Hi, the regional education office is putting out a tender for its school and youth flying clubs, and I want us to win it. They need a foam trainer motor glider for beginners: it climbs on its motor, then glides. Pupils throw it by hand and land it on its belly in rough grass, often on a small school field, so it has to come down steeply when asked. We'd build about 5,000 a year, complete except for transmitter and battery.

The tender fixes a span of 1400 mm, 730 g ready to fly with the small battery, and 200 W at 11.1 V for at least 0.06 hours of full power. The clubs already own two packs: 1600 mAh (90 x 34 x 23 mm, 135 g) and 2200 mAh (106 x 34 x 25 mm, 170 g), both with XT60 connectors. Either must fit and balance without lead. Their radios are six-channel, 2.4 GHz, with ordinary 2.54 mm three-pin plugs. It should stall below 8 m/s and survive a panicked 5 g pull-out. Taken down for transport, each piece must fit a locker 1100 x 500 x 300 mm. The wings must come off with one hand tool, and a volunteer must be able to change the motor or propeller without cutting the airframe.

The works cost has to stay under 80 euros, bought electrics included, so watch the hand work and the number of tools. We're a bead-foam moulder with a small plastics and metal shop. We run one foam grade only. It comes out at 150 kg/m3 and won't fill a wall under 3 mm, except across the floor of a narrow groove. Assembly is a few people at benches with glue and jigs.

## Design

## What the flying asks

I expect 814 g with the small pack and 849 g with the large one, not the 730 g we are asked for, and I size the loads for the heavier.

- **Slow flight.** The wing has 0.242 m². At a lift coefficient of 1.1 it stalls at √(2 × 8.0 / (1.225 × 0.242 × 1.1)) = 7.0 m/s, or 7.1 m/s with the large pack.
- **Pull-out.** At 5 g each panel lifts 20.8 N, centred 0.31 m out: 6.4 N m at the middle.
- **Fast flight.** At 12,000 rpm a propeller of 152.4 mm pitch advances 30.5 m/s. I use that speed for the controls; dynamic pressure is 570 Pa.

## Keeping the propeller out of the grass

| Choice | Taken | Alternative | Why it loses |
|---|---|---|---|
| Propeller | Pusher on a pylon behind the wing | In the nose | Blades of 89 mm radius would hit the ground if the motor still ran at touchdown, though a nose motor would help the balance |
| Wing | Two panels on a tube | One piece | 1400 mm doesn't fit an 1100 mm locker |
| Wing inside | Pockets under a glued cover | Solid foam | About 1.5 dm³ a panel × 150 g/dm³ = 225 g, so 450 g a pair |
| Steep descent | Both ailerons raised | Separate spoilers | Two more servos and openings to pay for |
| Tail servos | In the cockpit | In the tail | 18 g moved 650 mm back shifts the balance 14 mm rearward |
| Hinges | Thin webs of the foam itself | Separate hinges | Parts and bench work on four surfaces |

The 178 mm propeller passes 56 mm above the ground and about 11 mm above the boom. An 8-inch one would strike the boom. Its blades fold back when the motor stops, which cuts drag in the glide. Running, they'd pass the thrower's fingers, which reach 82 mm up the flanks. A launch lock in the throttle lead must hold the motor off from plugging in, and again from each landing, until the propeller is past the thrower's hand.

The thrust line lies high and would push the nose down under power. I tilt the shaft 6 degrees, rear end up. At the balance point the line then passes 125 × tan 6° = 13 mm lower than a level one.

## A wing that forgives and comes apart

The chord is 200 mm as far as y = 324, 125 mm at 621 and 75 mm at the tip. The leading edge rises in three steps, about 1, 6 and 18 degrees, so the model rights itself. Three degrees of washout keep the tips flying longest.

A carbon tube, 8 x 6 x 500 mm, joins the panels. Its section modulus is 34.4 mm³, so the 5 g case gives about 190 MPa; pultruded carbon takes at least 600 MPa along its fibres. A slit nylon ring in each panel grips the tube, closed by one M3 screw from below. Outboard of the tube, foam skins and a 3 mm carbon rod carry the bending.

## Heavy foam, and a tail that must stay light

Walls sit at or just over the 3 mm limit: 3.4 mm in the pod, 3.2 in the boom, 3.1 in wing skins and trailing edges, 3.0 in the spar covers. The covers have nothing to spare, so a moulding trial must show that they fill, or they get thicker. The flanks gripped for throwing are 6 mm. Four 1.2 mm carbon rods stiffen the boom.

Each gram in the tail needs about two in the nose, so fin and tailplane are only 4.4 mm thick, tapering to 3.6. Carbon near their leading edges works against flutter. Receiver, controller and tail servos sit in the cockpit, and the battery runs on into the nose block.

## Torque at each axis

I assume a hinge-moment coefficient of 0.4 at full throw.

| Axis | Hinge moment | At the servo | Available |
|---|---|---|---|
| Aileron | 570 × 0.0096 × 0.0325 × 0.4 = 0.071 N m | × 14.5/20 = 0.052 | 0.12 |
| Elevator | 570 × 0.0116 × 0.033 × 0.4 = 0.087 N m | × 11/15 = 0.064 | 0.12 |
| Rudder | 570 × 0.0076 × 0.044 × 0.4 = 0.076 N m | × 11/11.6 = 0.072 | 0.12 |

The motor turns the propeller directly. At 1400 rpm/V it makes 0.0068 N m per ampere, so 0.12 N m at 18 A. A slit collet, closed by a cone and an M5 nut, grips its plain shaft.

## Pieces, and what each process asks

| Pieces | Material | Process and consequence |
|---|---|---|
| Fuselage halves, wings, spar covers, fin, tailplane, canopy | Foam | Bead moulding; 1.5° draft, pockets open one way |
| Battery tray, canopy tongue | Plywood | Laser cut; flat |
| Servo cover | ABS | Die cut |
| Skid, servo fairings | HIPS | Vacuum formed from 0.4 mm sheet |
| Clamp blocks, motor mount, cheeks, hub, blades | PA6-GF30 | Injection moulded; pin and tapped holes drilled in jigs |
| Horns, spinner | ASA | Injection moulded; one horn serves all four surfaces |
| Pushrods | Stainless spring steel 301 | Bent wire |
| Wire clamps | Brass C360 | Turned, cross-drilled |
| Collet, cone ring | Aluminium 7075-T6, 6061-T6 | Turned |
| Blade pins | Bolt steel 23MnB4 | Cold headed, hardened |

At 5,000 a year moulds pay for the foam and small plastics. Sheet forming suits the skid and fairings because it gives 0.4 mm walls.

Bought in are the motor, four 9 g servos, a 30 A controller with 5 V regulator, receiver, carbon, guide tubes, magnets, straps, plugs, screws and other fasteners.

## Wires and air

Battery leads end in a polarised plug on top of the strap, within reach. Pulling it isolates everything. A fresh pack may draw about 22 A for some seconds, 2 A more than a 20 A controller is rated for, so I take a 30 A one, 6 g heavier. Three phase wires climb inside the pylon, where their bullet connectors hang below the motor; behind the controller they'd be hard to reach. To be parted behind the nacelle they must travel about 80 mm. The wires have about 130 mm of slack for that, 4 g in all, folded behind the cockpit where the pushrods run inside their tubes. Each aileron has its own channel, as the airbrake needs; five of six are used. Aileron leads end at sockets in the wing seats, with 90 mm of slack to plug them before the panel closes.

Air enters the pylon's front. Some passes the motor and leaves through four notches in its mount; some passes the controller and leaves by two 12 mm holes in the belly skid.

## From bench to field

Rods, tubes, cheeks and tail servos go into the open fuselage halves. These close over tray and controller, and the skid follows. The motor, its wires joined first, the tail and the propeller come next, then receiver, wings, battery and canopy.

For service, two M2 side screws free the motor, which draws out rearward and brings its bullet connectors along, to be parted outside. The blades come off with their clips and pins.

## Against the brief

| Target | Verdict |
|---|---|
| 1400 mm span | Met |
| 730 g | Missed: about 814 g estimated, because of the foam's density, and the changes still to come add a little. Would you run a lighter grade, or ask the office to accept the weight? |
| 200 W at 11.1 V | 11.1 × 18 A = 200 W calculated; what this propeller really draws is to be measured |
| 0.06 h full power | 80% of 1.6 Ah at 20 A = 0.064 h calculated, a thin margin; to be timed with the clubs' own packs |
| Both packs, no ballast | Both fit. Balance estimated 74 mm behind the leading edge with the small pack fully forward, 71 mm with the large one set 30 mm back; to be tested with the stiffened tailplane |
| Six-channel radio, standard plugs | Channels and plugs met; that the receiver links to the clubs' transmitters is to be tested, once the office has told us their protocol and whether they can mix two ailerons as airbrake |
| Stall below 8 m/s | 7.1 m/s calculated with the large pack and level ailerons. Raised as airbrake they cost lift, so the stall in that position has still to be worked out; both to be tested |
| 5 g | Tube met: 190 MPa against at least 600; foam and glue joints to be tested |
| Locker | Met: fuselage with tail 966 x 442 x 231 mm, panels 690 mm long |
| Hand throw, belly landing, steep descent | Safe throw missed until there is a launch lock: how it tells a throw from handling, and a landing from a glide, has to be worked out. All three to be tested, the throw with the motor still off; as airbrake both ailerons rise about 19 degrees, which leaves travel up to 35 for roll |
| Wings off with one tool | Met: one 2.5 mm hex key |
| Motor and propeller changed without cutting | Propeller met. Motor to be tested: its wires have 130 mm of slack against the 80 mm it takes to part them outside, but they must also slide back in without a kink |
| 5,000 a year | Tooling suits it; bench time to be tested |
| 80 euros | Not costed: bought parts, bench time and tools must be priced before release; foam hinges, the shared horn and ailerons doubling as airbrakes serve it |

Weak spots that remain:

- A safe margin against flutter is missed: it is estimated to start at 33 m/s in the tailplane, little above 30.5, so steep dives are out until tested. The tailplane must be stiffened until flutter starts a fifth above the fastest dive, still to be calculated; that adds weight in the tail, so the balance must be worked out again, still without lead.
- There is no fuse and no switch, so a short circuit can start a fire. This stays open: the battery lead needs a fuse that carries a fresh pack's 22 A and blows only on a short, which would rob receiver and servos of their supply anyway. The instructions also have the pack taken out after flying and charged outside the model.
- The 0.6 mm foam hinges need a bending test.

The model that follows has no launch lock, fuse or stiffer tailplane yet. All three must be in before any pupil flies it, so they hold up its release.

design.py (build123d, millimetres) builds the pieces and their assembly, and ends with product, the parts list, where each made piece names the folder of its shop programs. Its other words: bodies: what moves as one, the first standing still; joins: how the copies of a body hold; joints: a tree, each at 0 in the pose drawn; holds_by: the pair that keeps a setting, or hand, or load; stops: copies that meet at the end of a range; loops: pins that close a linkage; cables: drawn only; order: each copy with the way it comes from, and how far; show: about six seconds of the product at work; bends: pressed aside as the other moves; limbs: a latch, tab or flap that bends as part of its piece; yearly: how many are made in a year; spec: the ratings, loads, sizes and flows of such a product; drives: what moves each axis; balances: it walks, flies, swims or balances. Part 1 of 3:

FILE: design.py
"""Foam trainer motor glider, 1400 mm span, with a folding pusher propeller.

Pieces are drawn in the aircraft's axes: +x toward the nose, +y along the left wing, and
x = 0 at the wing's leading edge. STAND turns the whole aircraft so that its nose points to -y.
"""

from functools import cache
from math import atan, copysign, cos, hypot, pi, radians, sin, sqrt, tan

from build123d import *


STAND = Rot(0, 0, -90)
LEFT, RIGHT = 1, -1
DRAFT = 1.5  # on the foam mouldings
GLUE = 0.1  # glue line
WALL, BOOM_WALL = 3.4, 3.2  # of pod and canopy, and of the boom
EDGE = 3.1

# Pod and boom. Rows: x, belly z, belly corner y, chine y, chine z, ridge y, ridge z, softness of the corners
NOSE_X, TAIL_X, BELLY_Z = 260, -663, 2.5
HULL = [
    (264, 14, 14, 17, 26, 13, 37, 2),
    (245, 11, 17, 20.5, 27, 13.5, 53, 2),
    (222, 8, 19.5, 24, 27, 14, 67, 2),
    (175, 4, 22, 28, 27, 14.5, 89, 2),
    (134, BELLY_Z, 22.5, 30, 27.5, 14.5, 101.5, 2),
    (86, BELLY_Z, 22.5, 31.5, 28, 14.5, 112.5, 2),
    (48, BELLY_Z, 22.5, 32.5, 28, 14.5, 118, 2),
    (7, BELLY_Z, 22.5, 33.5, 28, 14.5, 120, 2),
    (-62, BELLY_Z, 22.5, 33.5, 28, 14, 120, 2),
    (-125, BELLY_Z, 21.5, 31, 28, 14, 98, 3),
    (-165, BELLY_Z, 19.5, 26, 27, 13, 72, 5),
    (-208, 3, 17.5, 21.5, 25, 12.5, 44, 8),
    (-300, 3.5, 16.5, 19.5, 25, 12, 45, 9),
    (-540, 8, 12, 16, 27, 11, 46, 8),
    (-630, 10.5, 10, 13, 28, 9.5, 45, 7),
    (TAIL_X - 4, 19, 8, 11, 31, 8.5, 44, 5),
]
HULL_STEP = 24
CROWN = 1.2  # of the top facet
HULL_ENDS = [(TAIL_X, -12), (TAIL_X, 140), (NOSE_X, 140), (NOSE_X, 30, 4), (227, -12)]  # square tail and blunt chin, in side view
FLANK = [(51, 32, 28), (2, 22, 85), (-100, 27, 28)]  # the flat behind the crease that runs down from the wing
CANOPY = [(-3, 137), (38.5, 68.5), (204, 51.5), (242, 84), (242, 137)]  # its seat, in side view
CANOPY_GAP = 0.2

# Pylon. Rows: x, stem y, nacelle y, softness of the top corner
THRUST_ANGLE = 6
MOTOR = Plane((-199, 0, 143.5), x_dir=(0, 1, 0), z_dir=(-cos(radians(THRUST_ANGLE)), 0, sin(radians(THRUST_ANGLE))))  # the nacelle's rear face
NACELLE_R = 19.7
PYLON = [(-208, 11.5, 21.4, 17), (-170, 14, 21.4, 17), (-130, 17.5, 19.5, 14), (-85, 20, 18, 9), (-30, 20.5, 17, 7)]
PYLON_SIDE = [(-32, 94), (-102, 165), (-196.5, 170), (-201.5, 122, 4), (-193, 111, 8), (-189, 84, 3), (-200, 81), (-200, 78), (-195, 60, 10), (-203, 43), (-150, 43), (-140, 89), (-60, 94)]
INTAKE = [(-48, 121.8), (-48, 143), (-84, 146.5), (-162, 153), (-162, 126), (-140, 112, 4), (-126, 112, 4), (-120, 120.5)]
INTAKE_Y = 13

# Wing. Stations: y, leading edge x and z, chord, incidence, thickness as a share of the chord
ROOT_Y, KINK_Y, TIPLET_Y, TIP_Y = 10, 324, 621, 700
WING = [(ROOT_Y, 0, 84.5, 200, 1.4, 0.1), (KINK_Y, 0, 91.5, 200, 1.2, 0.1), (TIPLET_Y, -73, 123.5, 125, -1.6, 0.085), (TIP_Y, -132, 149, 75, -1.6, 0.08)]
CAMBER, CAMBER_AT = 0.04, 0.42  # shares of the chord
AILERON_AT = 0.8  # hinge line, share of the chord
WEB, WEB_WIDTH, GROOVE_ANGLE = 0.6, 1.6, 36  # the foam hinges of all four surfaces
SLOT = 2  # at the ends of ailerons and elevator

# Tailplane. Stations: y, leading edge x, trailing edge x
SEAT_Z, TAIL_T, TAIL_TIP_T = 43.5, 4.4, 3.6  # its top; thickness at root and tip
TAIL_Z = SEAT_Z - TAIL_T
TAILPLANE = [(0, -586, -702), (211, -617, -698)]
TAIL_TIP_Y, ELEVATOR_Y, ELEVATOR_X = 221, 174, -667
NOSE_ROUND = 2.4  # length of the tail surfaces' noses, in half thicknesses; sharper ones don't fill
CREASE = 0.3  # along the top of the elevator's hinge
STRIP_W, STRIP_T, SPAR_SKIN = 3, 1, 0.9  # a carbon strip stands on edge in the fin; it and the tailplane's tube lie so far under the skin
TAIL_SPAR_X, TAIL_SPAR_L, TAIL_SPAR_D, TAIL_SPAR_BORE = -614, 280, 3, 2  # a carbon tube, well forward against flutter

# Fin. Stations: z, leading edge x, half thickness of the nose
FIN_TOP, RUDDER_X = 231, -659
FIN_T, FIN_TOP_T = 4.4, 3.6  # thickness at root and top
FIN_ROOT = [(SEAT_Z, -512, 8), (47, -514.5, 7), (52, -524, 5), (60, -536, 3.3), (72, -547, 2.2)]
FIN_SWEEP, FIN_LEAN = 0.56, 0.035  # of the leading and the trailing edge
FIN_TE_X = -706
FIN_TOP_CUT = [(-712, FIN_TOP), (-662, FIN_TOP - 1, 12), (-620, FIN_TOP - 12)]
RUDDER_CUT = [(-708, 77), (-668, 48), (RUDDER_X, 47), (RUDDER_X, SEAT_Z - 1), (-708, SEAT_Z - 1)]
TONGUE_X, KEY_Z, KEY_T = (-538, -584), 35, 6  # the fin's tongue and the tailplane's key share one groove
KEY_X = (-596, -655)
FIN_SPAR, FIN_SPAR_L, FIN_SPAR_LEAN = (-560, 37), 120, 20  # x and z of its foot; well forward against flutter

SKIN, SKIN_CAP = 3.1, 0.45  # the inner panel's skin is so much thicker along its crest
COVER_FRONT, COVER_LEDGE, COVER_END = 0.05, 0.02, 606  # shares of the chord, outer end
COVER_REAR = [(0, 0.86), (250, 0.86), (KINK_Y, 0.74), (TIP_Y, 0.74)]  # y, share of the chord
RIBS, RIB_T = [14, 132, 250, KINK_Y, 400, 502, 604], 3.6
JOINER_X, JOINER_Z, JOINER_D, JOINER_BORE, JOINER_L = -72, 93.5, 8, 6, 500
SOCKET_D = JOINER_D + 0.2
SPAR, SPAR_D = [Vector(-45, 170, 88.3), Vector(-97, 598, 125.2)], 3
BLOCK_Y, BLOCK_L, BLOCK_R, BLOCK_LUG, BLOCK_SLIT = 90, 10, 5.6, 11.2, 1.5  # the joiner's slit clamp
INSERT_D, INSERT_L, WING_SCREW_L, WING_SCREW_HOLE, WING_SCREW_AT = 4, 4, 10, 3.4, 7.6  # M3, so far ahead of the joiner
MAGNET_D, MAGNET_T = 8, 3
WING_MAGNET = (-30, 90)  # x, z
LEAD_X, LEAD_WAY, LEAD_WAY_H = -104, 10, 6  # the servo's plug passes the ribs here
SOCKET_Y, SOCKET_Z, ROOT_GATE = 12, 87, (15, 91)  # the aileron socket stands in the wing's seat; width and top of its way through the root rib

# Inside the fuselage
CENTRE_Y = 5.5  # half width of the shaft between the wing roots
WIRE_SHAFT = [(-195, 133), (-195, 126), (-188, 112), (-185, 88), (-186, 50), (-110, 50), (-108, 110), (-130, 116), (-160, 132)]
PYLON_POCKETS = [([(-186, 134), (-186, 112), (-183, 92), (-150, 98), (-150, 134)], 8.6), ([(-157, 131), (-157, 96), (-112, 101), (-84, 106), (-84, 116.5), (-119, 116.5), (-119, 131)], 11.4)]  # side view, half width
NOSE_BLOCK = [(222, -5), (222, 44), (199, 44), (199, 100), (240, 100), (240, -5)]
NOSE_BAY = (190, 234, 17.4, 24.6)  # takes the battery on into the nose block: rear and front x, half width, height
BRIDGE = [(0, 79), (36, 79), (36, 98), (0, 98)]  # carries the canopy's magnet, in the floor of a V
CANOPY_MAGNET = (19.5, 88)  # x, z of the faces that meet
CANOPY_KEY_X, CANOPY_KEY_Y, CANOPY_KEY_H, CANOPY_KEY_FLARE = (11.5, 27.5), 7.5, 10, 2.5  # centres the canopy in the V
CANOPY_ROOM = [(16, 45), (182, 45), (181, 68), (126, 68), (110, 125), (30, 125), (28.5, 94), (18, 94)]  # side view; its front is thick, as the nose is
GRIP, GRIP_WALL = (-128, -6, 32, 82), 6  # x and z of the thick flanks by which it is thrown
LATCH_X, LATCH_W, LATCH_T = (184, 210), 14, 1.5  # the canopy's tongue
BULKHEADS, BULKHEAD_T = [-245, -390], 5
TUBE_BARS = [(-12, -4, 31, 45), (-132, -124, 28, 41.5)]  # carry the guide tubes, and strut the flanks
TAIL_BLOCK = [(-470, 60), (-470, 42.5), (-508, 39), (-522, 39), (-526, 30.5), (-648, 30.5), (-648, 0), (-660, 0), (-660, 60)]
PEGS, PEG_D, PEG_L = [(246, 34), WING_MAGNET, (BULKHEADS[0], 20.5), (BULKHEADS[1], 19), (-656, 27)], 6, 3.5
LONGERON_D, LONGERON_BED = 1.2, 2.2  # one in each corner of the boom, bedded along its whole length
LONGERONS = {"Lower": [Vector(-150, 14, 8.4), Vector(-590, 7.4, 15.1)], "Upper": [Vector(-160, 10.2, 38.4), Vector(-530, 8.8, 38.2)]}
TRAY_X, TRAY_Z, TRAY_T, TRAY_Y, TRAY_NOSE_Y = (104, 204), 12, 1.5, 18.5, 16.5
BEARERS = [110, 198]
PAD, PAD_X = (90, 20, 2), 155  # hook and loop under the battery
STRAP_X, STRAP_W, STRAP_T = 156, 16, 1.2
DECK_X, DECK_Z, DECK_T, DECK_Y = (32, 84), 49.5, 0.5, 17  # the plate over the tail servos
SKID_X, SKID_Y, SKID_T, RUNNER_AT, RUNNER_Y = (-130, 130), 17.5, 0.4, 11.5, 4
OUTLETS, OUTLET_D = (51, 65), 12  # air from the pylon's intake leaves past the speed controller, between the skid's runners
CRADLES, CRADLE_TOP = (40, 76), 14.5  # two notched ribs hold the controller on edge over the outlet

# 9 g servo: case 23 x 12 x 24, lugs 32 overall with holes 28 apart; z is its shaft
SERVO_X, SERVO_W, SERVO_H, SERVO_TOP = (-17.5, 5.5), 12, 20, 24
LUG_OUT, LUG_Z, LUG_HOLES = 4.5, (15, 17), 28
SPLINE_D, ARM_Z, ARM_T, ARM_R, LONG_ARM_R = 4.8, 27.5, 1.8, 11, 14.5
TAIL_SERVO = (52, 14.5, 15)
AILERON_ROD_AT, SERVO_AHEAD, SERVO_SUNK = 48, 62, 0.8  # along the hinge, ahead of it, under the skin
FAIRING_X, FAIRING_Y, FAIRING_T, BLISTER_Y, BLISTER_H = (-20, 30), (-36, 13), 0.4, 8.5, 11

# Linkages
WIRE_D, WIRE_BEND, Z_BEND, Z_TAIL, ROD_SPARE = 1, 2, 6, 6, 8
TUBE_D, TUBE_BORE, TUBE_START = 2, 1.3, -2
HORN_L, HORN_W, HORN_BASE, HORN_SUNK, HORN_BEHIND = 14, 9, 1.3, 0.7, 5.5
HORN_EYE, HORN_EYE_R, HORN_GAP, HORN_CHEEK = (4, 12), 3.6, 2.8, 1.3
CLAMP_D, CLAMP_HEAD_D, CLAMP_HEAD, CLAMP_SCREW_L = 4, 5.5, 1.2, 4  # M2
CLAMP_ENDS = (-3.4, HORN_GAP / 2 + HORN_CHEEK + 0.1)
RUDDER_HORN_Z, ELEVATOR_HORN_Y = 75, 18
RUDDER_KNEE, RUDDER_EXIT = (-531, -8.4, 22.5), -566
# A slot through the skin and a relief at the seam keep the foam from running out thin along the rudder's tube
RUDDER_SLOT, RUDDER_RELIEF = [(-555, 32.5), (-555, 38), (-561, 41.5), (-561, 50), (-580, 50), (-580, 45.5)], (-560, -537, 25, 38)
ELEVATOR_KNEE, ELEVATOR_EXIT = (-545, 5, 24.5), -618
EASY_BEND, ROD_LEVEL = 120, {"elevator": 16, "rudder": 35}  # a radius that springs through the tube unharmed; so far ahead of its clamp each rod turns into line
# Ailerons 10 mm each way, on top of 13 mm up as airbrake; elevator 8 mm each way and 2 more up; rudder 12 mm
THROWS = {"aileron": (-15, 35.5), "elevator": (-14, 17.5), "rudder": (-17, 17)}

# Drive. Lengths run rearward from the nacelle's rear face
MOTOR_FACE, MOTOR_D, MOTOR_BASE, MOTOR_L = -4.5, 27.8, 5, 27
MOTOR_HOLES = [(8, 0), (-8, 0), (0, 9.5), (0, -9.5)]  # M3, 16 and 19 apart
SHAFT_D, SHAFT_OUT = 3.17, 12
MOUNT_R, MOUNT_T, MOUNT_RIM, MOUNT_ARM, MOUNT_ARM_W, MOUNT_ARM_Y = 16.3, 2.5, 1.5, 19, (5.8, 4.6), (14.6, 18.3)  # the arms are wedges, wide inside
ARM_DRAFT = 0.6
VENT_AT, VENT_R = 15, 6  # four notches in the mount let the cooling air out
CHEEK_R, CHEEK_H, CHEEK_L, CHEEK_BOSS = (15.3, 17.6), 21, 22.5, (9.5, 6)  # glued into the nacelle; the side screws draw the arms into them
CHEEK_EDGE = sqrt(CHEEK_R[0] ** 2 - (CHEEK_H / 2 - 1) ** 2)
SIDE_SCREW_AT, SIDE_SCREW_Y, SIDE_SCREW_L, SIDE_SCREW_HOLE = -18, 19.6, 5, 2.4  # M2
COLLET_AT, COLLET_D, CONE_L, STUD_D, COLLET_L = -0.5, 7.2, 5.2, 5, 22.2  # M5
COLLET_BORE, COLLET_DEEP, PILOT_D, PILOT_DEEP = 3.2, 7.8, 3, 9  # the shaft stops on the end of the reamed bore
SLIT_W, SLIT_L = 0.6, 8
STUD_PITCH, STUD_THREAD, STUD_TAP, STUD_DRILL = 0.8, 10, 5, 6.5
RING_AT, RING_D, RING_BORE, RING_EDGE, SLEEVE_D, SLEEVE_PRESS, HUB_LEAD_IN = 0.9, 11, 5.2, 0.3, 7.5, 0.08, 2
HUB_AT, HUB_D, HUB_PLATE, HUB_H, HUB_W, HUB_BOSS_R, HUB_REGISTER = 5.2, 30, 1.6, 9.5, 10.8, 6.5, 1.8
PIVOT_R, EYE_R, EYE_FLAT, NECK_W, NECK_L = 19.5, 4, 3.7, 5, 6
EYE_PLAY, FORK_PLAY = 0.4, 0.25  # round the blade's eye, and at each side of it
PIN_D, PIN_HOLE, EYE_HOLE, PIN_HEAD_D, PIN_HEAD, PIN_L_UNDER = 2.35, 2.4, 2.5, 4, 0.9, HUB_W + 1.8
CLIP_GROOVE_D, CLIP_GROOVE = 1.9, (HUB_W + 0.1, HUB_W + 0.7)  # for DIN 6799 1.9; from the underside of the head
PIVOT_Z, HUB_END = HUB_PLATE + EYE_R + EYE_PLAY, PIVOT_R + NECK_L - 0.5
FOLD = (-1.5, 92.5)
SPINNER_L, SPINNER_WALL, SPINNER_BOSS, SPINNER_FLOOR = 29, 1.3, 7, 1.8
SPINNER_AT = HUB_AT + HUB_PLATE + 0.3  # its rim stays clear of the plate, so that its boss seats
PROP_D, PROP_PITCH, PROP_ANGLE = 177.8, 152.4, 14  # 7 x 6 inch
BLADE = [(23, 4.4, 3.8, 0), (26, 5.8, 4, 0), (31, 13.5, 3.1, 0.5), (36, 19.5, 2.6, 1), (44, 22, 2.3, 1.2), (54, 21, 2, 1.5), (66, 17, 1.7, 2), (78, 11.5, 1.4, 2.5), (PROP_D / 2, 6, 1.1, 3)]  # radius, chord, thickness, lead
BLADE_EDGE = 0.9  # the thinnest edge that fills

# Electrics
BATTERY = (90, 34, 23)  # 1600 mAh; the bay also takes 2200 mAh, 106 x 34 x 25
BATTERY_X = NOSE_BAY[1] - 0.5 - BATTERY[0] / 2  # fully forward; it sets the balance
ESC, ESC_X, ESC_Z = (46, 24, 4.3), 61.5, 8.5  # its thickness is that of heat plate, transistors and board; z of its lower edge
RECEIVER, RECEIVER_X, AERIAL_L = (35, 22, 11), 58, 31
PLUG, PIN_PITCH, PIN_L, CORE_D = (14, 2.5, 7.8), 2.54, 6, 1.1  # three-pin servo plug, and each core of its lead
CHANNELS = {"left aileron": 2.5, "elevator": 1.5, "throttle": 0.5, "rudder": -0.5, "right aileron": -2.5}  # places on the receiver, in pitches
SOCKET, SOCKET_DEEP = (17, 4.2, 10.2), 10
XT60, XT60_NOSE = (8.5, 15.5, 8), 7
XT60_X = STRAP_X - XT60_NOSE / 2
PHASE_D, BULLET_D, BULLET_L = 2.2, 4.6, 22


# ---------------------------------------------------------------- sketching helpers


def between(rows, at):
    """The row at that place, on straight lines between the given ones."""
    a, b = next(((a, b) for a, b in zip(rows, rows[1:]) if at <= b[0]), rows[-2:])
    return [u + (v - u) * (at - a[0]) / (b[0] - a[0]) for u, v in zip(a, b)]


def faired(rows, at):
    """The row at that place, on smooth curves that never overshoot the given rows."""
    rows = sorted(rows)
    k = max([0] + [i for i, row in enumerate(rows[:-1]) if row[0] <= at])
    rates = [[(v - u) / (b[0] - a[0]) for u, v in zip(a, b)] for a, b in zip(rows, rows[1:])]
    slopes = [rates[0], *([2 * p * q / (p + q) if p * q > 0 else 0 for p, q in zip(a, b)] for a, b in zip(rates, rates[1:])), rates[-1]]
    h = rows[k + 1][0] - rows[k][0]
    t = (at - rows[k][0]) / h
    return [(1 + 2 * t) * (1 - t) ** 2 * a + t * (1 - t) ** 2 * h * p + t * t * (3 - 2 * t) * b + t * t * (t - 1) * h * q for a, b, p, q in zip(rows[k], rows[k + 1], slopes[k], slopes[k + 1])]


def steps(start, end, count):
    return [start + (end - start) * k / count for k in range(count + 1)]


def inset(points, by):
    """The polygon with every side moved inward."""
    ring = list(zip(points[-1:] + points[:-1], points, points[1:] + points[:1]))
    turn = 1 if sum(p[0] * q[1] - q[0] * p[1] for _, p, q in ring) > 0 else -1
    moved = []
    for o, p, q in ring:
        m, n = (Vector(a[1] - b[1], b[0] - a[0]).normalized() * turn for a, b in ((o, p), (p, q)))
        shift = (m + n) * (by / (1 + m.dot(n)))
        moved.append((p[0] + shift.X, p[1] + shift.Y, *p[2:]))
    return moved


def outline(points, place):
    """A face through points (u, v), laid out by place; a third number blends that corner over so many millimetres."""
    spots = [Vector(place(*p[:2])) for p in points]
    corners = []
    for o, p, q, point in zip(spots[-1:] + spots[:-1], spots, spots[1:] + spots[:1], points):
        corners.append([p + (e - p).normalized() * min(point[2], 0.46 * (e - p).length) if e is not p else p for e in (o, p, q)] if point[2:] else [p])
    edges = []
    for corner, following in zip(corners, corners[1:] + corners[:1]):
        if len(corner) > 1:
            edges.append(Edge.make_bezier(*corner))
        edges.append(Edge.make_line(corner[-1], following[0]))
    return Face(Wire(edges))


def lofted(sections, ruled=True):
    with BuildPart() as body:
        loft(sections, ruled=ruled)
    return body.part.solid()


def tapered(points, start, end, place, draft=DRAFT):
    """A prism from start to end that narrows by the draft; place lays out (u, v, depth)."""
    narrow = inset(points, abs(end - start) * tan(radians(draft)))
    return lofted([outline(points, lambda u, v: place(u, v, start)), outline(narrow, lambda u, v: place(u, v, end))])


def sideways(points, start, end, draft=DRAFT):
    """A drafted prism along y, from its side view (x, z)."""
    return tapered(points, start, end, lambda x, z, y: (x, y, z), draft)


def upward(points, start, end, plane=Plane.XY, draft=DRAFT):
    """A drafted prism along the plane's z, from its plan (x, y)."""
    return tapered(points, start, end, lambda x, y, z: plane.from_local_coords((x, y, z)), draft)


def rectangle(u0, u1, v0, v1, *blend):
    return [(u0, v0, *blend), (u1, v0, *blend), (u1, v1, *blend), (u0, v1, *blend)]


def pin(at, way, d, length, draft=DRAFT):
    """A drafted round pin or hole."""
    return Solid.make_cone(d / 2, d / 2 - length * tan(radians(draft)), length, Plane(at, z_dir=way))


def turned(profile, plane=Plane.XY):
    """A body of revolution about the plane's z, from its profile (r, z)."""
    with BuildPart() as body:
        revolve(outline(profile, lambda r, z: plane.from_local_coords((r, 0, z))), Axis(plane.origin, plane.z_dir))
    return body.part.solid()


def handed(shape, side):
    """The shape of the left side, on that side."""
    return shape if side == LEFT else shape.mirror(Plane.XZ)


def flipped(point, side):
    x, y, z = point
    return Vector(x, side * y, z)


def channel(points, d, way, reach):
    """A round-bottomed groove along the points, open toward way as far as reach."""
    way, sections = Vector(way), []
    for k, p in enumerate(points):
        across = (points[min(k + 1, len(points) - 1)] - points[max(k - 1, 0)]).cross(way).normalized()
        depth = reach(p) if callable(reach) else reach
        lips = [p + across * s * d / 2 for s in (1, -1)]
        mouth = [p + way * depth + across * s * (d / 2 + depth * tan(radians(DRAFT))) for s in (1, -1)]
        walls = [Edge.make_line(a, b) for a, b in ((lips[1], mouth[1]), (mouth[1], mouth[0]), (mouth[0], lips[0]))]
        sections.append(Face(Wire([Edge.make_three_point_arc(lips[0], p - way * d / 2, lips[1]), *walls])))
    return lofted(sections)


def bent_path(corners):
    """A wire's centre line through corners (point, bend radius)."""
    edges, start = [], corners[0][0]
    for (before, _), (at, radius), (after, _) in zip(corners, corners[1:], corners[2:]):
        a, b = (at - before).normalized(), (after - at).normalized()
        reach = radius * tan(radians(a.get_angle(b)) / 2)
        edges += [Edge.make_line(start, at - a * reach), Edge.make_tangent_arc(at - a * reach, a, start := at + b * reach)]
    return Wire([*edges, Edge.make_line(start, corners[-1][0])])


# ---------------------------------------------------------------- the skin

FLANK_PLANE = Plane(FLANK[0], z_dir=(Vector(FLANK[1]) - FLANK[0]).cross(Vector(FLANK[2]) - FLANK[0]) * -1)


def flank_y(x, z):
    o, n = FLANK_PLANE.origin, FLANK_PLANE.z_dir
    return o.Y - (n.X * (x - o.X) + n.Z * (z - o.Z)) / n.Y


def hull_section(x, wall=0.0):
    """The left half of the pod or boom at x; with a wall, of the room inside."""
    _, belly, corner, chine, chine_z, ridge, ridge_z, soft = faired(HULL, x)
    if x < BULKHEADS[0]:
        wall = min(wall, BOOM_WALL)
    elif wall:
        chine = min(chine, flank_y(x, chine_z))
    soft = max(soft - wall / 2, 1.5)
    points = [(0, belly), (corner, belly + corner * tan(radians(DRAFT)), soft + 2), (chine, chine_z, soft), (ridge, ridge_z, soft), (0, ridge_z + CROWN)]
    if wall:
        points = [(-1 if k in (0, 4) else p[0], *p[1:]) for k, p in enumerate(inset(points, wall))]
    return outline(points, lambda y, z: (x, y, z))


@cache
def hull(wall=0.0):
    front, rear = (225, -654) if wall else (HULL[0][0], HULL[-1][0])
    return lofted([hull_section(x, wall) for x in steps(front, rear, round((front - rear) / HULL_STEP))], ruled=False)


def pylon_section(x):
    _, stem, nacelle, soft = faired(PYLON, x)
    axis_z = MOTOR.origin.Z - (x - MOTOR.origin.X) * tan(radians(THRUST_ANGLE))
    top = axis_z + NACELLE_R
    points = [(0, 40), (stem, 41), (stem, axis_z - 30, 8), (nacelle + 0.4, axis_z - 11, 8), (nacelle - 1, top - 0.6, soft), (0, top)]
    return outline(points, lambda y, z: (x, y, z))


@cache
def fuselage_skin():
    """The outside of the left half: faceted pod, boom and pylon."""
    with BuildPart() as pylon:
        loft([pylon_section(x) for x in steps(PYLON[0][0], PYLON[-1][0], 8)])
        add(sideways(PYLON_SIDE, -1, 25), mode=Mode.INTERSECT)
    with BuildPart() as skin:
        add(hull())
        add(sideways(HULL_ENDS, -1, 40, 4), mode=Mode.INTERSECT)
        extrude(outline(rectangle(-260, 160, -10, 130), lambda x, z: (x, flank_y(x, z), z)), 30, dir=(0, 1, 0), mode=Mode.SUBTRACT)
        add(pylon.part)
    return skin.part.solid()


def foil(c, face, thickness):
    """Height of the upper (1) or lower (-1) surface at that share of the chord, as a share of it."""
    camber = CAMBER * (1 - ((c - CAMBER_AT) / (CAMBER_AT if c < CAMBER_AT else 1 - CAMBER_AT)) ** 2)
    return camber + face * 5 * thickness * (0.2969 * sqrt(c) - 0.126 * c - 0.3516 * c**2 + 0.2843 * c**3 - 0.1036 * c**4)


def wing_point(y, c, face, inward=0.0):
    """A point of the left wing's upper or lower surface, or so far inside it."""
    rows = [(at, x - c * chord, z + chord * (foil(c, face, thick) - c * tan(radians(angle))) + face * c**4 * EDGE / 2) for at, x, z, chord, angle, thick in WING]
    _, x, z = between(rows, y)
    return Vector(x, y, z - face * inward)


def curve(points):
    return Edge.make_spline(points, parameters=list(range(len(points))))


def wing_section(y, grown=0.0):
    """The aerofoil at y, from the trailing edge round the nose and back."""
    points = [wing_point(y, (k / 16) ** 2, 1 if k < 0 else -1) for k in range(-16, 17)]
    if grown:
        ways = [(points[min(k + 1, 32)] - points[max(k - 1, 0)]).normalized() for k in range(33)]
        points = [p + Vector(-w.Z, 0, w.X) * grown for p, w in zip(points, ways)]
        points[0], points[-1] = (p - Vector(grown, 0, 0) for p in (points[0], points[-1]))
    return Face(Wire([curve(points), Edge.make_line(points[-1], points[0])]))


@cache
def wing_skin():
    return lofted([wing_section(row[0]) for row in WING])


def plate_section(nose, hinge, edge, half, place, nose_half=None):
    """A tail surface's section: an elliptic nose, a flat run to the hinge, and a wedge to the trailing edge."""
    blunt = nose_half or half
    reach, tip = 0.22 * (nose - hinge), NOSE_ROUND * blunt
    edges = [Edge.make_line(place(edge, -EDGE / 2), place(edge, EDGE / 2))]
    for s in (1, -1):
        edges += [
            Edge.make_line(place(edge, s * EDGE / 2), place(hinge - 3, s * half)),
            Edge.make_line(place(hinge - 3, s * half), place(hinge + 6, s * half)),
            Edge.make_bezier(place(hinge + 6, s * half), place(nose - 2 * reach, s * half), place(nose - 1.5 * reach, s * blunt), place(nose - tip, s * blunt)),
            Edge.make_bezier(place(nose - tip, s * blunt), place(nose - 0.4 * tip, s * blunt), place(nose, s * 0.6 * blunt), place(nose, 0)),
        ]
    return Face(Wire(edges))


def tail_half(y):
    """Half the tailplane's thickness; its top is flat, so that the hinge is straight."""
    return between([(0, TAIL_T), (TAIL_TIP_Y, TAIL_TIP_T)], abs(y))[1] / 2


@cache
def tailplane_skin():
    def section(y):
        _, nose, edge = between(TAILPLANE, abs(y))
        return plate_section(nose, ELEVATOR_X, edge, tail_half(y), lambda x, z: (x, y, SEAT_Z - tail_half(y) + z))

    tip_y, tip_x, tip_edge = TAILPLANE[-1]
    with BuildPart() as skin:
        loft([section(y) for y in (-TAIL_TIP_Y - 2, 0, TAIL_TIP_Y + 2)], ruled=True)
        for side in (LEFT, RIGHT):  # raked tips
            rake = [(tip_x + 16, side * (tip_y - 2)), (tip_edge - 8, side * (TAIL_TIP_Y + 1)), (tip_edge - 8, side * 240), (tip_x + 16, side * 240)]
            add(upward(rake, TAIL_Z - 1, SEAT_Z + 1, draft=4), mode=Mode.SUBTRACT)
    return skin.part.solid()


def fin_half(z):
    return between([(SEAT_Z, FIN_T), (FIN_TOP, FIN_TOP_T)], z)[1] / 2


def fin_nose(z):
    top_z, top_x, _ = FIN_ROOT[-1]
    return faired(FIN_ROOT, z)[1:] if z < top_z else (top_x - FIN_SWEEP * (z - top_z), fin_half(z))


@cache
def fin_skin():
    def section(z):
        nose, half = fin_nose(z)
        return plate_section(nose, RUDDER_X, FIN_TE_X + FIN_LEAN * (FIN_TOP - z), fin_half(z), lambda x, y: (x, y, z), half)

    with BuildPart() as skin:
        loft([section(z) for z in (SEAT_Z, 45, 47, 49.5, 52, 56, 60, 66, FIN_ROOT[-1][0], FIN_TOP + 2)], ruled=True)
        for cut in (FIN_TOP_CUT + [(-620, 250), (-712, 250)], RUDDER_CUT):
            add(sideways(cut, 6, -6), mode=Mode.SUBTRACT)
    return skin.part.solid()


# ---------------------------------------------------------------- where hinges, horns, servos and rods lie

X, Y, Z = Vector(1, 0, 0), Vector(0, 1, 0), Vector(0, 0, 1)
HINGE_IN, HINGE_OUT = (wing_point(y, AILERON_AT, 1, WEB / 2) for y in (KINK_Y, TIPLET_Y))
HINGE = (HINGE_OUT - HINGE_IN).normalized()  # of the left aileron
HINGE_L = (HINGE_OUT - HINGE_IN).length
AHEAD = (X - HINGE * HINGE.X).normalized()
ELEVATOR_AT = Vector(ELEVATOR_X, 0, SEAT_Z - CREASE - WEB / 2)
RUDDER_FOOT, RUDDER_AT, RUDDER_HEAD = (Vector(RUDDER_X, WEB / 2 - fin_half(z), z) for z in (SEAT_Z - 2, RUDDER_HORN_Z, FIN_TOP + 2))
TAIL_SPAR = [Vector(TAIL_SPAR_X, side * TAIL_SPAR_L / 2, SEAT_Z - SPAR_SKIN - TAIL_SPAR_D / 2) for side in (RIGHT, LEFT)]
# The strip runs along its frame's x, and its groove opens along z
FIN_STRIP = Plane((FIN_SPAR[0], SPAR_SKIN - fin_half(FIN_SPAR[1] + FIN_SPAR_L), FIN_SPAR[1]), x_dir=Z.rotate(Axis.Y, -FIN_SPAR_LEAN), z_dir=Y)
SILL_SLOPE = (CANOPY[2][1] - CANOPY[1][1]) / (CANOPY[2][0] - CANOPY[1][0])
SILL = Plane((CANOPY[2][0], 0, CANOPY[2][1] + 1.1), x_dir=(1, 0, SILL_SLOPE), z_dir=(-SILL_SLOPE, 0, 1))  # the canopy's underside, at its front


def underside(point):
    """The left wing's lower surface, plumb under the point."""
    _, x, _, chord, *_ = between(WING, point.Y)
    return wing_point(point.Y, (x - point.X) / chord, -1)


def under_wing(behind):
    """A frame on the left wing's lower surface, in the plane of its pushrod; x looks ahead and z out of the wing."""
    spots = []
    for run in (-behind, 7 - behind, -7 - behind):
        spot = HINGE_IN + HINGE * AILERON_ROD_AT + AHEAD * run
        for _ in range(3):
            spot += AHEAD.cross(HINGE) * (underside(spot).Z - spot.Z)
        spots.append(spot)
    along = (spots[1] - spots[2]).normalized()
    return Plane(spots[0], x_dir=along, z_dir=HINGE.cross(along))


def on_side(plane, side):
    return Plane(flipped(plane.origin, side), x_dir=flipped(plane.x_dir, side), z_dir=flipped(plane.z_dir, side))


def wing_frame(side):
    """A panel is drawn about its aileron hinge, with z up."""
    return on_side(Plane(HINGE_IN, x_dir=(HINGE.Y, -HINGE.X, 0), z_dir=Z), side).location


def tail_horn(hinge, edge_x, half, out):
    """A horn's frame on the wedge of a tail surface; hinge lies on its middle plane."""
    slope = (half - EDGE / 2) / (hinge.X - 3 - edge_x)
    return Plane(hinge - X * HORN_BEHIND + out * (half - slope * (HORN_BEHIND - 3) - HORN_SUNK), x_dir=X + out * slope, z_dir=out - X * slope)


SERVO_LAND = under_wing(-SERVO_AHEAD)
WING_SERVO = Plane(SERVO_LAND.origin - SERVO_LAND.z_dir * (SERVO_SUNK + SERVO_W / 2) - HINGE * (ARM_Z + Z_BEND / 2), x_dir=-SERVO_LAND.x_dir, z_dir=HINGE)
BAY_Z = TRAY_Z + TRAY_T + PAD[2]  # the battery's underside
SURFACES = ["left aileron", "right aileron", "elevator", "rudder"]
SERVOS = dict(zip(SURFACES, [on_side(plane, side) for plane in (WING_SERVO, Plane(TAIL_SERVO, x_dir=-X, z_dir=Z)) for side in (LEFT, RIGHT)]))
ARM_WAYS = dict(zip(SURFACES, [flipped(way, side) for way in (SERVO_LAND.z_dir, -Y) for side in (LEFT, RIGHT)]))
ARMS = {name: Plane(SERVOS[name].origin, x_dir=ARM_WAYS[name], z_dir=SERVOS[name].z_dir) for name in SURFACES}
ARM_HOLES = {name: ARMS[name].from_local_coords((LONG_ARM_R if "aileron" in name else ARM_R, 0, ARM_Z)) for name in SURFACES}
HORNS = dict(zip(SURFACES, [
    *(on_side(under_wing(HORN_BEHIND).offset(-HORN_SUNK), side) for side in (LEFT, RIGHT)),
    tail_horn(Vector(ELEVATOR_X, ELEVATOR_HORN_Y, SEAT_Z - tail_half(ELEVATOR_HORN_Y)), between(TAILPLANE, ELEVATOR_HORN_Y)[2], tail_half(ELEVATOR_HORN_Y), -Z),
    tail_horn(Vector(RUDDER_X, 0, RUDDER_HORN_Z), FIN_TE_X + FIN_LEAN * (FIN_TOP - RUDDER_HORN_Z), fin_half(RUDDER_HORN_Z), -Y),
]))
EYES = {name: HORNS[name].from_local_coords((HORN_EYE[0], 0, HORN_EYE[1])) for name in SURFACES}
HINGES = dict(zip(SURFACES, [HINGE, flipped(HINGE, RIGHT), Y, Z]))
AILERON_RUN = ARM_HOLES["left aileron"] + HINGE * Z_BEND / 2 - EYES["left aileron"]
ROD_WAYS = dict(zip(SURFACES, [AILERON_RUN, flipped(AILERON_RUN, RIGHT), X, X]))
CLAMPS = {name: Plane(EYES[name], x_dir=ROD_WAYS[name], z_dir=HINGES[name]) for name in SURFACES}
PROP = MOTOR.location * Rot(0, 0, -PROP_ANGLE)
BLADES = [PROP * Rot(0, 0, turn) * Pos(PIVOT_R, 0, HUB_AT + PIVOT_Z) for turn in (0, 180)]


def aileron_rod_corners():
    """A Z-bend through the servo arm at the origin, and a straight run to the clamp."""
    half = Z_BEND / 2
    return [(Vector(Z_TAIL, 0, -half), 0), (Vector(0, 0, -half), WIRE_BEND), (Vector(0, 0, half), WIRE_BEND), (Vector(-round(AILERON_RUN.length) - ROD_SPARE, 0, half), 0)]


def tail_rod_corners(name):
    """A Z-bend through the servo arm at the origin, down the boom, out through its side and into the clamp."""
    half, knee, eye = Z_BEND / 2, {"elevator": ELEVATOR_KNEE, "rudder": RUDDER_KNEE}[name], EYES[name] - ARM_HOLES[name]
    return [(Vector(Z_TAIL, 0, half), 0), (Z * half, WIRE_BEND), (Z * -half, WIRE_BEND), (Vector(knee) - ARM_HOLES[name], EASY_BEND), (eye + X * ROD_LEVEL[name], EASY_BEND), (eye - X * ROD_SPARE, 0)]


def tube_corners(name, beyond=0):
    """The guide tube's centre line, about the same origin as its rod."""
    _, _, (start, _), (knee, radius), (end, _), _ = tail_rod_corners(name)
    first, last = (x - ARM_HOLES[name].X for x in (TUBE_START, {"elevator": ELEVATOR_EXIT, "rudder": RUDDER_EXIT}[name] - beyond))
    return [(start + (knee - start) * ((first - start.X) / (knee.X - start.X)), 0), (knee, radius), (knee + (end - knee) * ((last - knee.X) / (end.X - knee.X)), 0)]


def hinge_groove(start, end, deep):
    """The V that leaves a web of foam along the hinge line; deep points away from the web."""
    frame = Plane(start, x_dir=deep, z_dir=end - start)
    flare = 14 * tan(radians(GROOVE_ANGLE / 2))
    points = [(WEB / 2, -WEB_WIDTH / 2), (WEB / 2 + 14, -WEB_WIDTH / 2 - flare), (WEB / 2 + 14, WEB_WIDTH / 2 + flare), (WEB / 2, WEB_WIDTH / 2)]
    return upward(points, 0, (end - start).length, frame, draft=0)


def strip_groove(frame, length):
    deep = 12
    half = STRIP_T / 2 + GLUE + deep * tan(radians(DRAFT))
    return upward(rectangle(-1, length + 1, -half, half), deep, 0, frame)


def horn_pocket(name):
    return upward(rectangle(-HORN_L - 0.2, 0.2, -HORN_W / 2 - 0.2, HORN_W / 2 + 0.2), 2, 0, HORNS[name])


# ---------------------------------------------------------------- fuselage


def fuselage_outside(side):
    """One half as the mould's cavity shapes it: the skin with the seats of canopy, wing and tail."""
    seat_x = TAILPLANE[0][1] + 0.2
    tail_seat = [(-465, 60), (-465, 48.5), (FIN_ROOT[0][1] + 2, SEAT_Z - 1.1), (seat_x + 1.1, SEAT_Z - 1.1), (seat_x + 1.1, TAIL_Z - 1.1, 3), (-680, TAIL_Z - 1.1), (-680, 60)]
    with BuildPart() as half:
        add(fuselage_skin())
        add(sideways(CANOPY, 40, -1), mode=Mode.SUBTRACT)
        add(sideways(tail_seat, 40, -1), mode=Mode.SUBTRACT)
        loft([wing_section(ROOT_Y, 0.2), wing_section(ROOT_Y, 1.4).moved(Location(Y * 26))], ruled=True, mode=Mode.SUBTRACT)
        add(pin((WING_MAGNET[0], ROOT_Y + 1, WING_MAGNET[1]), -Y, MAGNET_D + 0.3, MAGNET_T + 1), mode=Mode.SUBTRACT)
    return handed(half.part.solid(), side)


def around(x, z, half):
    return rectangle(x - half, x + half, z - half, z + half, half)


def longeron_bed(rod, below, above):
    """A ledge from the wall to the longeron's middle."""
    lean = 20 * tan(radians(DRAFT))
    section = [(0, below), (20, below - lean), (20, above + lean), (0, above)]
    return lofted([outline(section, lambda y, z: p + Vector(way * (3 + y * tan(radians(DRAFT))), y, z)) for p, way in zip(rod, (1, -1))])


@cache
def fuselage_room():
    """The hollow of the left half, less the blocks, ledges and bulkheads that stand in it."""
    servo_x, servo_y, servo_z = TAIL_SERVO
    with BuildPart() as room:
        add(hull(WALL))
        extrude(outline(rectangle(*GRIP), lambda x, z: (x, flank_y(x, z) - GRIP_WALL, z)), 15, dir=Y, mode=Mode.SUBTRACT)
        loft([wing_section(ROOT_Y, WALL).moved(Location(Y * (CENTRE_Y - ROOT_Y))), wing_section(ROOT_Y, WALL + 1).moved(Location(Y * 26))], ruled=True, mode=Mode.SUBTRACT)
        across = [NOSE_BLOCK, BRIDGE, TAIL_BLOCK, *(rectangle(*bar) for bar in TUBE_BARS), around(JOINER_X, JOINER_Z, 9.5), around(*WING_MAGNET, 8.5)]
        across += [rectangle(x - BULKHEAD_T / 2 - 1, x + BULKHEAD_T / 2 + 1, -5, 70) for x in BULKHEADS]
        across += [around(x, z, 7.8) for x, z in PEGS if x in BULKHEADS]
        for block in across:
            add(sideways(block, 40, -2), mode=Mode.SUBTRACT)
        for x in BEARERS:
            add(sideways(rectangle(x - 5, x + 5, -5, TRAY_Z + 0.5), 30, -2), mode=Mode.SUBTRACT)
        add(sideways(rectangle(servo_x - 14, servo_x + 26, -5, servo_z + LUG_Z[0] + 0.4), 35, servo_y - SERVO_W / 2 - 1), mode=Mode.SUBTRACT)
        for x in CRADLES:
            add(sideways(rectangle(x - 4, x + 4, -5, CRADLE_TOP + 0.8), 30, -2), mode=Mode.SUBTRACT)
        for x in DECK_X:  # ledges for the servo cover
            add(sideways(rectangle(x - 6, x + 6, DECK_Z - 5, DECK_Z + 0.3), 32, DECK_Y - 5), mode=Mode.SUBTRACT)
        add(longeron_bed(LONGERONS["Lower"], -9, LONGERON_BED), mode=Mode.SUBTRACT)
        add(longeron_bed(LONGERONS["Upper"], -LONGERON_BED, 7), mode=Mode.SUBTRACT)
    return room.part


def half_core(points, rear, front):
    """A core along x that reaches in from the seam, from its section (y, z); its ends are drafted."""
    return lofted([outline(points, lambda y, z: (x + way * y * tan(radians(DRAFT)), y, z)) for x, way in ((rear, 1), (front, -1))])


def cheek_pocket():
    """The bed of a mount cheek in the left half."""
    reach = rectangle(MOTOR_FACE - CHEEK_L - 0.6, MOTOR_FACE + 0.5, -CHEEK_H / 2 - 1, CHEEK_H / 2 + 1)  # with room for its gate's mark
    with BuildPart() as pocket:
        add(tapered(reach, -1, CHEEK_R[1] + 1, lambda s, v, y: MOTOR.from_local_coords((y, v, s))))
        add(Solid.make_cylinder(CHEEK_R[1] + GLUE, 2 * CHEEK_L, MOTOR.offset(-2 * CHEEK_L)), mode=Mode.INTERSECT)
    return pocket.part.solid()


def fuselage_cores(side):
    """All that the mould's core takes out of one half."""
    name = "elevator" if side == LEFT else "rudder"
    servo_x, servo_y, servo_z = TAIL_SERVO
    front, rear = servo_x - SERVO_X[0] + 0.7, servo_x - SERVO_X[1] - 0.7
    bay = [(rear, servo_z - 0.6), (front + 14, servo_z - 0.6), (front + 14, servo_z + 7), (front, servo_z + 7), (front, DECK_Z - 8), (rear, DECK_Z - 8)]  # open above
    tube = bent_path(tube_corners(name, 12)).edges()
    tube_way = [flipped(p + ARM_HOLES[name], side) for p in (tube[0] @ 0, *(tube[1] @ t for t in steps(0, 1, 4)), tube[2] @ 1)]
    to_seam = lambda p: p.Y + 1
    seat_r, arm_end, arm_half = MOUNT_R + GLUE, MOTOR_FACE - MOUNT_ARM - GLUE, MOUNT_ARM_W[0] / 2 + 0.5
    bay_rear, bay_front, bay_y, bay_h = NOSE_BAY
    key_z, key_y = CANOPY_MAGNET[1] - 0.5, CANOPY_KEY_Y + CANOPY_GAP
    socket = rectangle(LEAD_X - SOCKET[2] / 2, LEAD_X + SOCKET[2] / 2, SOCKET_Z - SOCKET[1] / 2, SOCKET_Z + SOCKET[1] / 2)
    cores = [
        fuselage_room(),
        sideways(INTAKE, -1, INTAKE_Y),
        sideways(WIRE_SHAFT, -1, CENTRE_Y + 0.4),
        *(sideways(pocket, -1, half) for pocket, half in PYLON_POCKETS),
        turned([(0, 3), (seat_r, 3), (seat_r, MOTOR_FACE), (MOTOR_D / 2 + 1.6, MOTOR_FACE - 0.2), (MOTOR_D / 2 + 1.6, -40), (0, -43)], MOTOR),
        cheek_pocket(),
        tapered(rectangle(arm_end - 0.5, 2, -arm_half, arm_half), -1, MOUNT_ARM_Y[1] + GLUE, lambda s, v, y: MOTOR.from_local_coords((y, v, s))),
        cheek_boss(GLUE, 4).moved(MOTOR.location),
        pin((JOINER_X, -1, JOINER_Z), Y, SOCKET_D + 0.1, ROOT_Y + 3, draft=0.5),
        sideways(inset(socket, -0.3), -1, ROOT_Y + 2),
        sideways(bay, -1, servo_y + SERVO_W / 2),
        sideways(rectangle(CRADLES[0] - 6, CRADLES[1] + 6, ESC_Z - 0.05, CRADLE_TOP + 2), -1, ESC[2] / 2 + 0.05),
        sideways(rectangle(OUTLETS[0] - OUTLET_D / 2 - 0.5, OUTLETS[1] + OUTLET_D / 2 + 0.5, -2, ESC_Z - 1), -1, OUTLET_D / 2 + 0.3),
        half_core([(-1, BAY_Z - 0.8), (bay_y, BAY_Z - 0.3, 2), (bay_y, BAY_Z + bay_h - 0.8, 2), (-1, BAY_Z + bay_h - 0.3)], bay_rear, bay_front),
        half_core([(-1, key_z), (key_y, key_z + 0.3), (key_y + CANOPY_KEY_FLARE, key_z + CANOPY_KEY_H + 0.5), (-1, key_z + CANOPY_KEY_H + 1.2)], CANOPY_KEY_X[0] - 2, CANOPY_KEY_X[1] + 2),
        sideways(rectangle(TAIL_X - 5, TONGUE_X[0] + 0.2, KEY_Z - 0.2, SEAT_Z + 6), -1, KEY_T / 2 + GLUE),
        tapered(rectangle(LATCH_X[0] - CANOPY[2][0], LATCH_X[1] - CANOPY[2][0] + 1, -LATCH_T - 0.8, 0.3), -1, LATCH_W / 2 + 0.5, lambda u, v, y: SILL.from_local_coords((u, y, v))),
        Solid.make_cylinder(MAGNET_D / 2 + GLUE, MAGNET_T + 3, Plane((CANOPY_MAGNET[0], 0, CANOPY_MAGNET[1] - MAGNET_T))),
        *(channel(rod, LONGERON_D + GLUE, -Y, to_seam) for rod in LONGERONS.values()),
        channel(tube_way, TUBE_D + 2 * GLUE, -Y, to_seam),
    ]
    if side == RIGHT:
        cores += [pin((x, -1, z), Y, PEG_D + 0.3, PEG_L + 1.2, draft=4) for x, z in PEGS]
        cores += [sideways(RUDDER_SLOT, -1, 18), sideways(rectangle(*RUDDER_RELIEF), -1, 8.2)]
    return [handed(core, side) for core in cores]


def fuselage_pegs():
    return [pin((x, 0, z), -Y, PEG_D, PEG_L, draft=4) for x, z in PEGS]


def make_fuselage_half(side):
    with BuildPart() as half:
        add(fuselage_outside(side))
        room, *pockets = fuselage_cores(side)
        add(pockets, mode=Mode.SUBTRACT)
        add(room, mode=Mode.SUBTRACT)
        if side == LEFT:
            add(fuselage_pegs())
    return half.part


def make_left_fuselage_half():
    return make_fuselage_half(LEFT)


def make_right_fuselage_half():
    return make_fuselage_half(RIGHT)


def both_sides(shape):
    with BuildPart() as whole:
        add(shape)
        mirror(about=Plane.XZ)
    return whole.part.solid()


def canopy_key():
    """It carries the magnet, and its sloped sides find the V in the fuselage."""
    (rear, front), z, wide = CANOPY_KEY_X, CANOPY_MAGNET[1], CANOPY_KEY_Y + CANOPY_KEY_FLARE
    levels = [(z, CANOPY_KEY_Y, 0), (z + CANOPY_KEY_H, wide, 0.3), (z + 3 * CANOPY_KEY_H, wide + 0.6, 0.9)]
    return lofted([outline(rectangle(rear - lean, front + lean, -half, half), lambda x, y: (x, y, level)) for level, half, lean in levels])


def canopy_seat():
    """The room that the canopy fills: a gap inside the fuselage's seat, and its key."""
    with BuildPart() as seat:
        add(both_sides(sideways(inset(CANOPY, CANOPY_GAP), 40, 0)))
        add(canopy_key())
    return seat.part.solid()


def canopy_room():
    with BuildPart() as room:
        add(hull(WALL))
        add(sideways(CANOPY_ROOM, 0, 40, draft=0), mode=Mode.INTERSECT)
        add(canopy_key(), mode=Mode.SUBTRACT)
    return both_sides(room.part)


def canopy_cores():
    magnet = pin((CANOPY_MAGNET[0], 0, CANOPY_MAGNET[1] - 3), Z, MAGNET_D + 0.4, MAGNET_T + 3, draft=1)
    pad = upward(rectangle(LATCH_X[0] - CANOPY[2][0] - 4, -0.5, -LATCH_W / 2 - 0.2, LATCH_W / 2 + 0.2), -3, 0, SILL, draft=0)
    return [canopy_room(), magnet, pad]


def canopy_outside():
    with BuildPart() as top:
        add(hull())
        add(upward(rectangle(-10, 240, -1, 40), 40, 130, draft=0), mode=Mode.INTERSECT)
    return both_sides(top.part)


def make_canopy():
    with BuildPart() as canopy:
        add(canopy_outside())
        add(canopy_seat(), mode=Mode.INTERSECT)
        add(canopy_cores(), mode=Mode.SUBTRACT)
    return canopy.part


def make_canopy_tongue():
    with BuildPart() as tongue:
        with BuildSketch():
            RectangleRounded(LATCH_X[1] - LATCH_X[0], LATCH_W, 3)
        extrude(amount=LATCH_T)
    return tongue.part


# ---------------------------------------------------------------- wings


def wing_band(y0, y1, margin, face, inward, below=4, cap=0):
    """A drafted pocket from underneath, a margin inside the cover's edges; its roof lies so far inside the upper or the lower surface."""
    lean = tan(radians(DRAFT))

    def section(y, out):
        shares = steps(COVER_FRONT + margin, between(COVER_REAR, y)[1] - margin, 14)
        roof = [wing_point(y, c, face, inward + cap * sin(t) ** 2) for c, t in zip(shares, steps(0, pi, 14))]
        floor = min(wing_point(y, c, -1).Z for c in steps(0, 1, 10)) - below
        feet = [Vector(p.X + s * lean * (p.Z - floor), y, floor) for p, s in ((roof[-1], -1), (roof[0], 1))]
        middle = wing_point(y, 0.4, -1, SKIN).Z
        roof, feet = ([p + Y * (out * lean * (middle - p.Z)) for p in points] for points in (roof, feet))
        return Face(Wire([curve(roof), *(Edge.make_line(a, b) for a, b in zip([roof[-1], *feet], [*feet, roof[0]]))]))

    return lofted([section(y0, -1), *(section(y, 0) for y, _ in COVER_REAR if y0 < y < y1), section(y1, 1)])


def in_servo_bay(x, z, down):
    """A place under the roof of the aileron servo's bay, by the servo's own x and z."""
    return WING_SERVO.from_local_coords((x, 0, z)) - SERVO_LAND.z_dir * SERVO_W / 2 - Z * down


def servo_bay(start, end):
    """The aileron servo's outline with room for its arm; the servo leans with the panel, so the outer faces stand off."""
    (a, b), (low, high), lean = (SERVO_X[0] - 0.7, SERVO_X[1] + 0.7), LUG_Z, 2.1
    points = [(a, -0.7), (b, -0.7), (b, low - 0.7), (b + LUG_OUT, low - 0.7), (b + LUG_OUT, high + lean), (b, high + lean), (b, SERVO_TOP - 2), (14, SERVO_TOP - 2), (14, ARM_Z + 6.5), (a, ARM_Z + 6.5), (a, high + lean), (a - LUG_OUT, high + lean), (a - LUG_OUT, low - 0.7), (a, low - 0.7)]
    return tapered(points, start, end, in_servo_bay)

def on_spar(along, across, up):
    return SPAR[0] + (SPAR[1] - SPAR[0]) * ((along - SPAR[0].Y) / (SPAR[1].Y - SPAR[0].Y)) + X * across + Z * up


@cache
def left_wing_cores():
    """All that the mould's lower half takes out of the left panel."""
    joiner_end = JOINER_L / 2 + 1
    webs = [
        upward(rectangle(JOINER_X - 8.6, JOINER_X + 8.6, 0, joiner_end + 6), 112, 72),
        upward(rectangle(JOINER_X - 10.5, JOINER_X + BLOCK_LUG + 4.8, BLOCK_Y - 10, BLOCK_Y + 10), 112, 72),
        tapered(rectangle(SPAR[0].Y - 4, SPAR[1].Y + 12, 0.6, 6), 18, -26, on_spar),  # the spar is glued along this web
        tapered(rectangle(SERVO_X[0] - 9.5, 18.5, -5, ARM_Z + 11), -12, 26, in_servo_bay),
    ]
    with BuildPart() as pockets:
        for inner, outer in zip(RIBS, RIBS[1:]):
            add(wing_band(inner + RIB_T / 2, outer - RIB_T / 2, COVER_LEDGE, 1, SKIN, below=2, cap=SKIN_CAP * (outer <= KINK_Y)))
        for web in webs:
            add(web, mode=Mode.SUBTRACT)
    lead = [underside(Vector(LEAD_X, y, 0)) + Z * (SKIN + LEAD_WAY_H - LEAD_WAY / 2) for y in (ROOT_Y - 2, KINK_Y, WING_SERVO.origin.Y + 3)]
    block, (gate_w, gate_z) = rectangle(JOINER_X - BLOCK_R, JOINER_X + BLOCK_LUG, BLOCK_Y - BLOCK_L / 2, BLOCK_Y + BLOCK_L / 2), ROOT_GATE
    hinge_plan = Plane(wing_frame(LEFT))
    slots = [SLOT, HINGE_L * hypot(HINGE.X, HINGE.Y) - SLOT]
    return [
        wing_band(ROOT_Y - 3, COVER_END, 0, -1, SKIN),
        *pockets.part.solids(),
        channel([Vector(JOINER_X, y, JOINER_Z) for y in (ROOT_Y - 2, joiner_end)], SOCKET_D, -Z, 14),
        upward(inset(block, -0.6), JOINER_Z - 14, JOINER_Z + BLOCK_R + 0.05),
        upward(rectangle(LEAD_X - gate_w / 2, LEAD_X + gate_w / 2, ROOT_Y - 2, RIBS[0] + RIB_T), JOINER_Z - 14, gate_z),
        channel([Vector(WING_MAGNET[0], y, WING_MAGNET[1]) for y in (ROOT_Y - 2, ROOT_Y + MAGNET_T)], MAGNET_D + 2 * GLUE, -Z, 12),
        channel(SPAR, SPAR_D + 2 * GLUE, -Z, 16),
        channel(lead, LEAD_WAY, -Z, 5),
        servo_bay(16, 0),
        hinge_groove(HINGE_IN + HINGE * SLOT, HINGE_OUT - HINGE * SLOT, HINGE.cross(AHEAD)),
        *(upward(rectangle(-50, 5, y - SLOT / 2 - 0.4, y + SLOT / 2 + 0.4), z - 13, z + 3, hinge_plan) for y, z in zip(slots, (0, HINGE_OUT.Z - HINGE_IN.Z))),
        horn_pocket("left aileron"),
    ]


def as_panel(shape, side):
    """A shape of the left wing, in the frame in which the panel of that side is drawn."""
    return handed(shape, side).transform_shape(Matrix(wing_frame(side).inverse().wrapped.Transformation()))


def make_wing(side):
    with BuildPart() as wing:
        add(as_panel(wing_skin(), side))
        for core in left_wing_cores():
            add(as_panel(core, side), mode=Mode.SUBTRACT)
    return wing.part


def make_left_wing():
    return make_wing(LEFT)


def make_right_wing():
    return make_wing(RIGHT)


def make_spar_cover(side):
    saddle_z, gap = JOINER_Z - SOCKET_D / 2, BLOCK_L / 2 + 0.5
    with BuildPart() as cover:
        add(wing_skin())
        add(wing_band(ROOT_Y - 3, COVER_END - GLUE, 0.001, -1, SKIN - GLUE), mode=Mode.INTERSECT)
        for y0, y1 in ((ROOT_Y + 1, BLOCK_Y - gap), (BLOCK_Y + gap, JOINER_L / 2 - 30)):  # saddles that close the joiner's socket
            feet = [(y, underside(Vector(JOINER_X, y, 0)).Z + 1.5) for y in (y0, y1)]
            sides = [outline([*feet, (y1 - 0.2, saddle_z), (y0 + 0.2, saddle_z)], lambda y, z: (JOINER_X + s * (JOINER_D / 2 - 0.1 + (saddle_z - z) * tan(radians(DRAFT))), y, z)) for s in (-1, 1)]
            loft(sides, ruled=True)
        add(servo_bay(18, 4), mode=Mode.SUBTRACT)
        add(pin((JOINER_X + WING_SCREW_AT, BLOCK_Y, 78), Z, 6.8, 10), mode=Mode.SUBTRACT)
        if side == RIGHT:
            mirror(about=Plane.XZ, mode=Mode.REPLACE)
    return cover.part


def make_left_spar_cover():
    return make_spar_cover(LEFT)


def make_right_spar_cover():
    return make_spar_cover(RIGHT)


def block_screw_hole(above=0, below=0):
    """The insert's seat and the screw's clearance hole, along y."""
    seat, top, hole = BLOCK_R - INSERT_L, BLOCK_R + above, WING_SCREW_HOLE / 2
    profile = [(0, -BLOCK_R - below), (hole, -BLOCK_R - below), (hole + 0.1, seat), (INSERT_D / 2, seat), (INSERT_D / 2, top), (0, top)]
    return turned(profile, Plane((WING_SCREW_AT, 0, 0), z_dir=Y))


def make_clamp_block():
    """A slit ring round the joiner, which lies along z. It is glued by its back, +y, where the insert goes in; the screw draws the other jaw up."""
    with BuildPart() as block:
        with BuildSketch():
            Circle(BLOCK_R)
            Rectangle(BLOCK_LUG, 2 * BLOCK_R, align=(Align.MIN, Align.CENTER))
        extrude(amount=BLOCK_L / 2, both=True, taper=0.6)
        Cylinder(SOCKET_D / 2, BLOCK_L, mode=Mode.SUBTRACT)
        chamfer(block.edges().filter_by(GeomType.CIRCLE).filter_by(lambda e: abs(e.radius - SOCKET_D / 2) < 0.01), 0.4)
        for way in (1, -1):
            add(upward(rectangle(0, BLOCK_LUG + 1, -BLOCK_SLIT / 2 - 0.06, BLOCK_SLIT / 2 + 0.06), way * (BLOCK_L / 2 + 1), 0, draft=0.6), mode=Mode.SUBTRACT)
        add(block_screw_hole(), mode=Mode.SUBTRACT)
    return block.part


def hump(rows, half, high, lean, blend, wall):
    """A formed bead along x, whose section sinks into the sheet by each row's (x, depth); wall moves it outward."""
    foot = half + 3 * lean / high
    section = inset([(-foot, -3), (foot, -3), (half - lean, high, blend + 0.7 * wall), (lean - half, high, blend + 0.7 * wall)], -wall)
    return lofted([outline(section, lambda y, z: (x, y, z - depth)) for x, depth in rows])


def blister(wall=0.0):
    """The room under the fairing for the servo arm, open at the rear."""
    rear, front = FAIRING_X
    return hump([(rear - 8, 0), (4, 0), (11, 1.3), (18, 4.8), (front - 3, BLISTER_H + 0.6)], BLISTER_Y, BLISTER_H, 3, 3.5, wall)


def make_servo_fairing(side):
    (rear, front), (inner, outer) = FAIRING_X, FAIRING_Y
    with BuildPart() as fairing:
        with BuildSketch():
            with Locations(((rear + front) / 2, -side * (inner + outer) / 2)):
                Rectangle(front - rear, outer - inner)
        extrude(amount=FAIRING_T)
        add(blister(FAIRING_T))
        add(blister(), mode=Mode.SUBTRACT)
        split(bisect_by=Plane.XY)
        split(bisect_by=Plane.YZ.offset(rear))
    return fairing.part


def make_left_servo_fairing():
    return make_servo_fairing(LEFT)


def make_right_servo_fairing():
    return make_servo_fairing(RIGHT)


# ---------------------------------------------------------------- tail


def tailplane_outside():
    crease = rectangle(ELEVATOR_X - WEB_WIDTH / 2, ELEVATOR_X + WEB_WIDTH / 2, -ELEVATOR_Y, ELEVATOR_Y)
    with BuildPart() as outside:
        add(tailplane_skin())
        add(upward(rectangle(KEY_X[1], KEY_X[0], -KEY_T / 2, KEY_T / 2), TAIL_Z + 2, KEY_Z))
        add(upward(inset(crease, -0.5 - CREASE), SEAT_Z + 0.5, SEAT_Z - CREASE, draft=45), mode=Mode.SUBTRACT)
    return outside.part.solid()
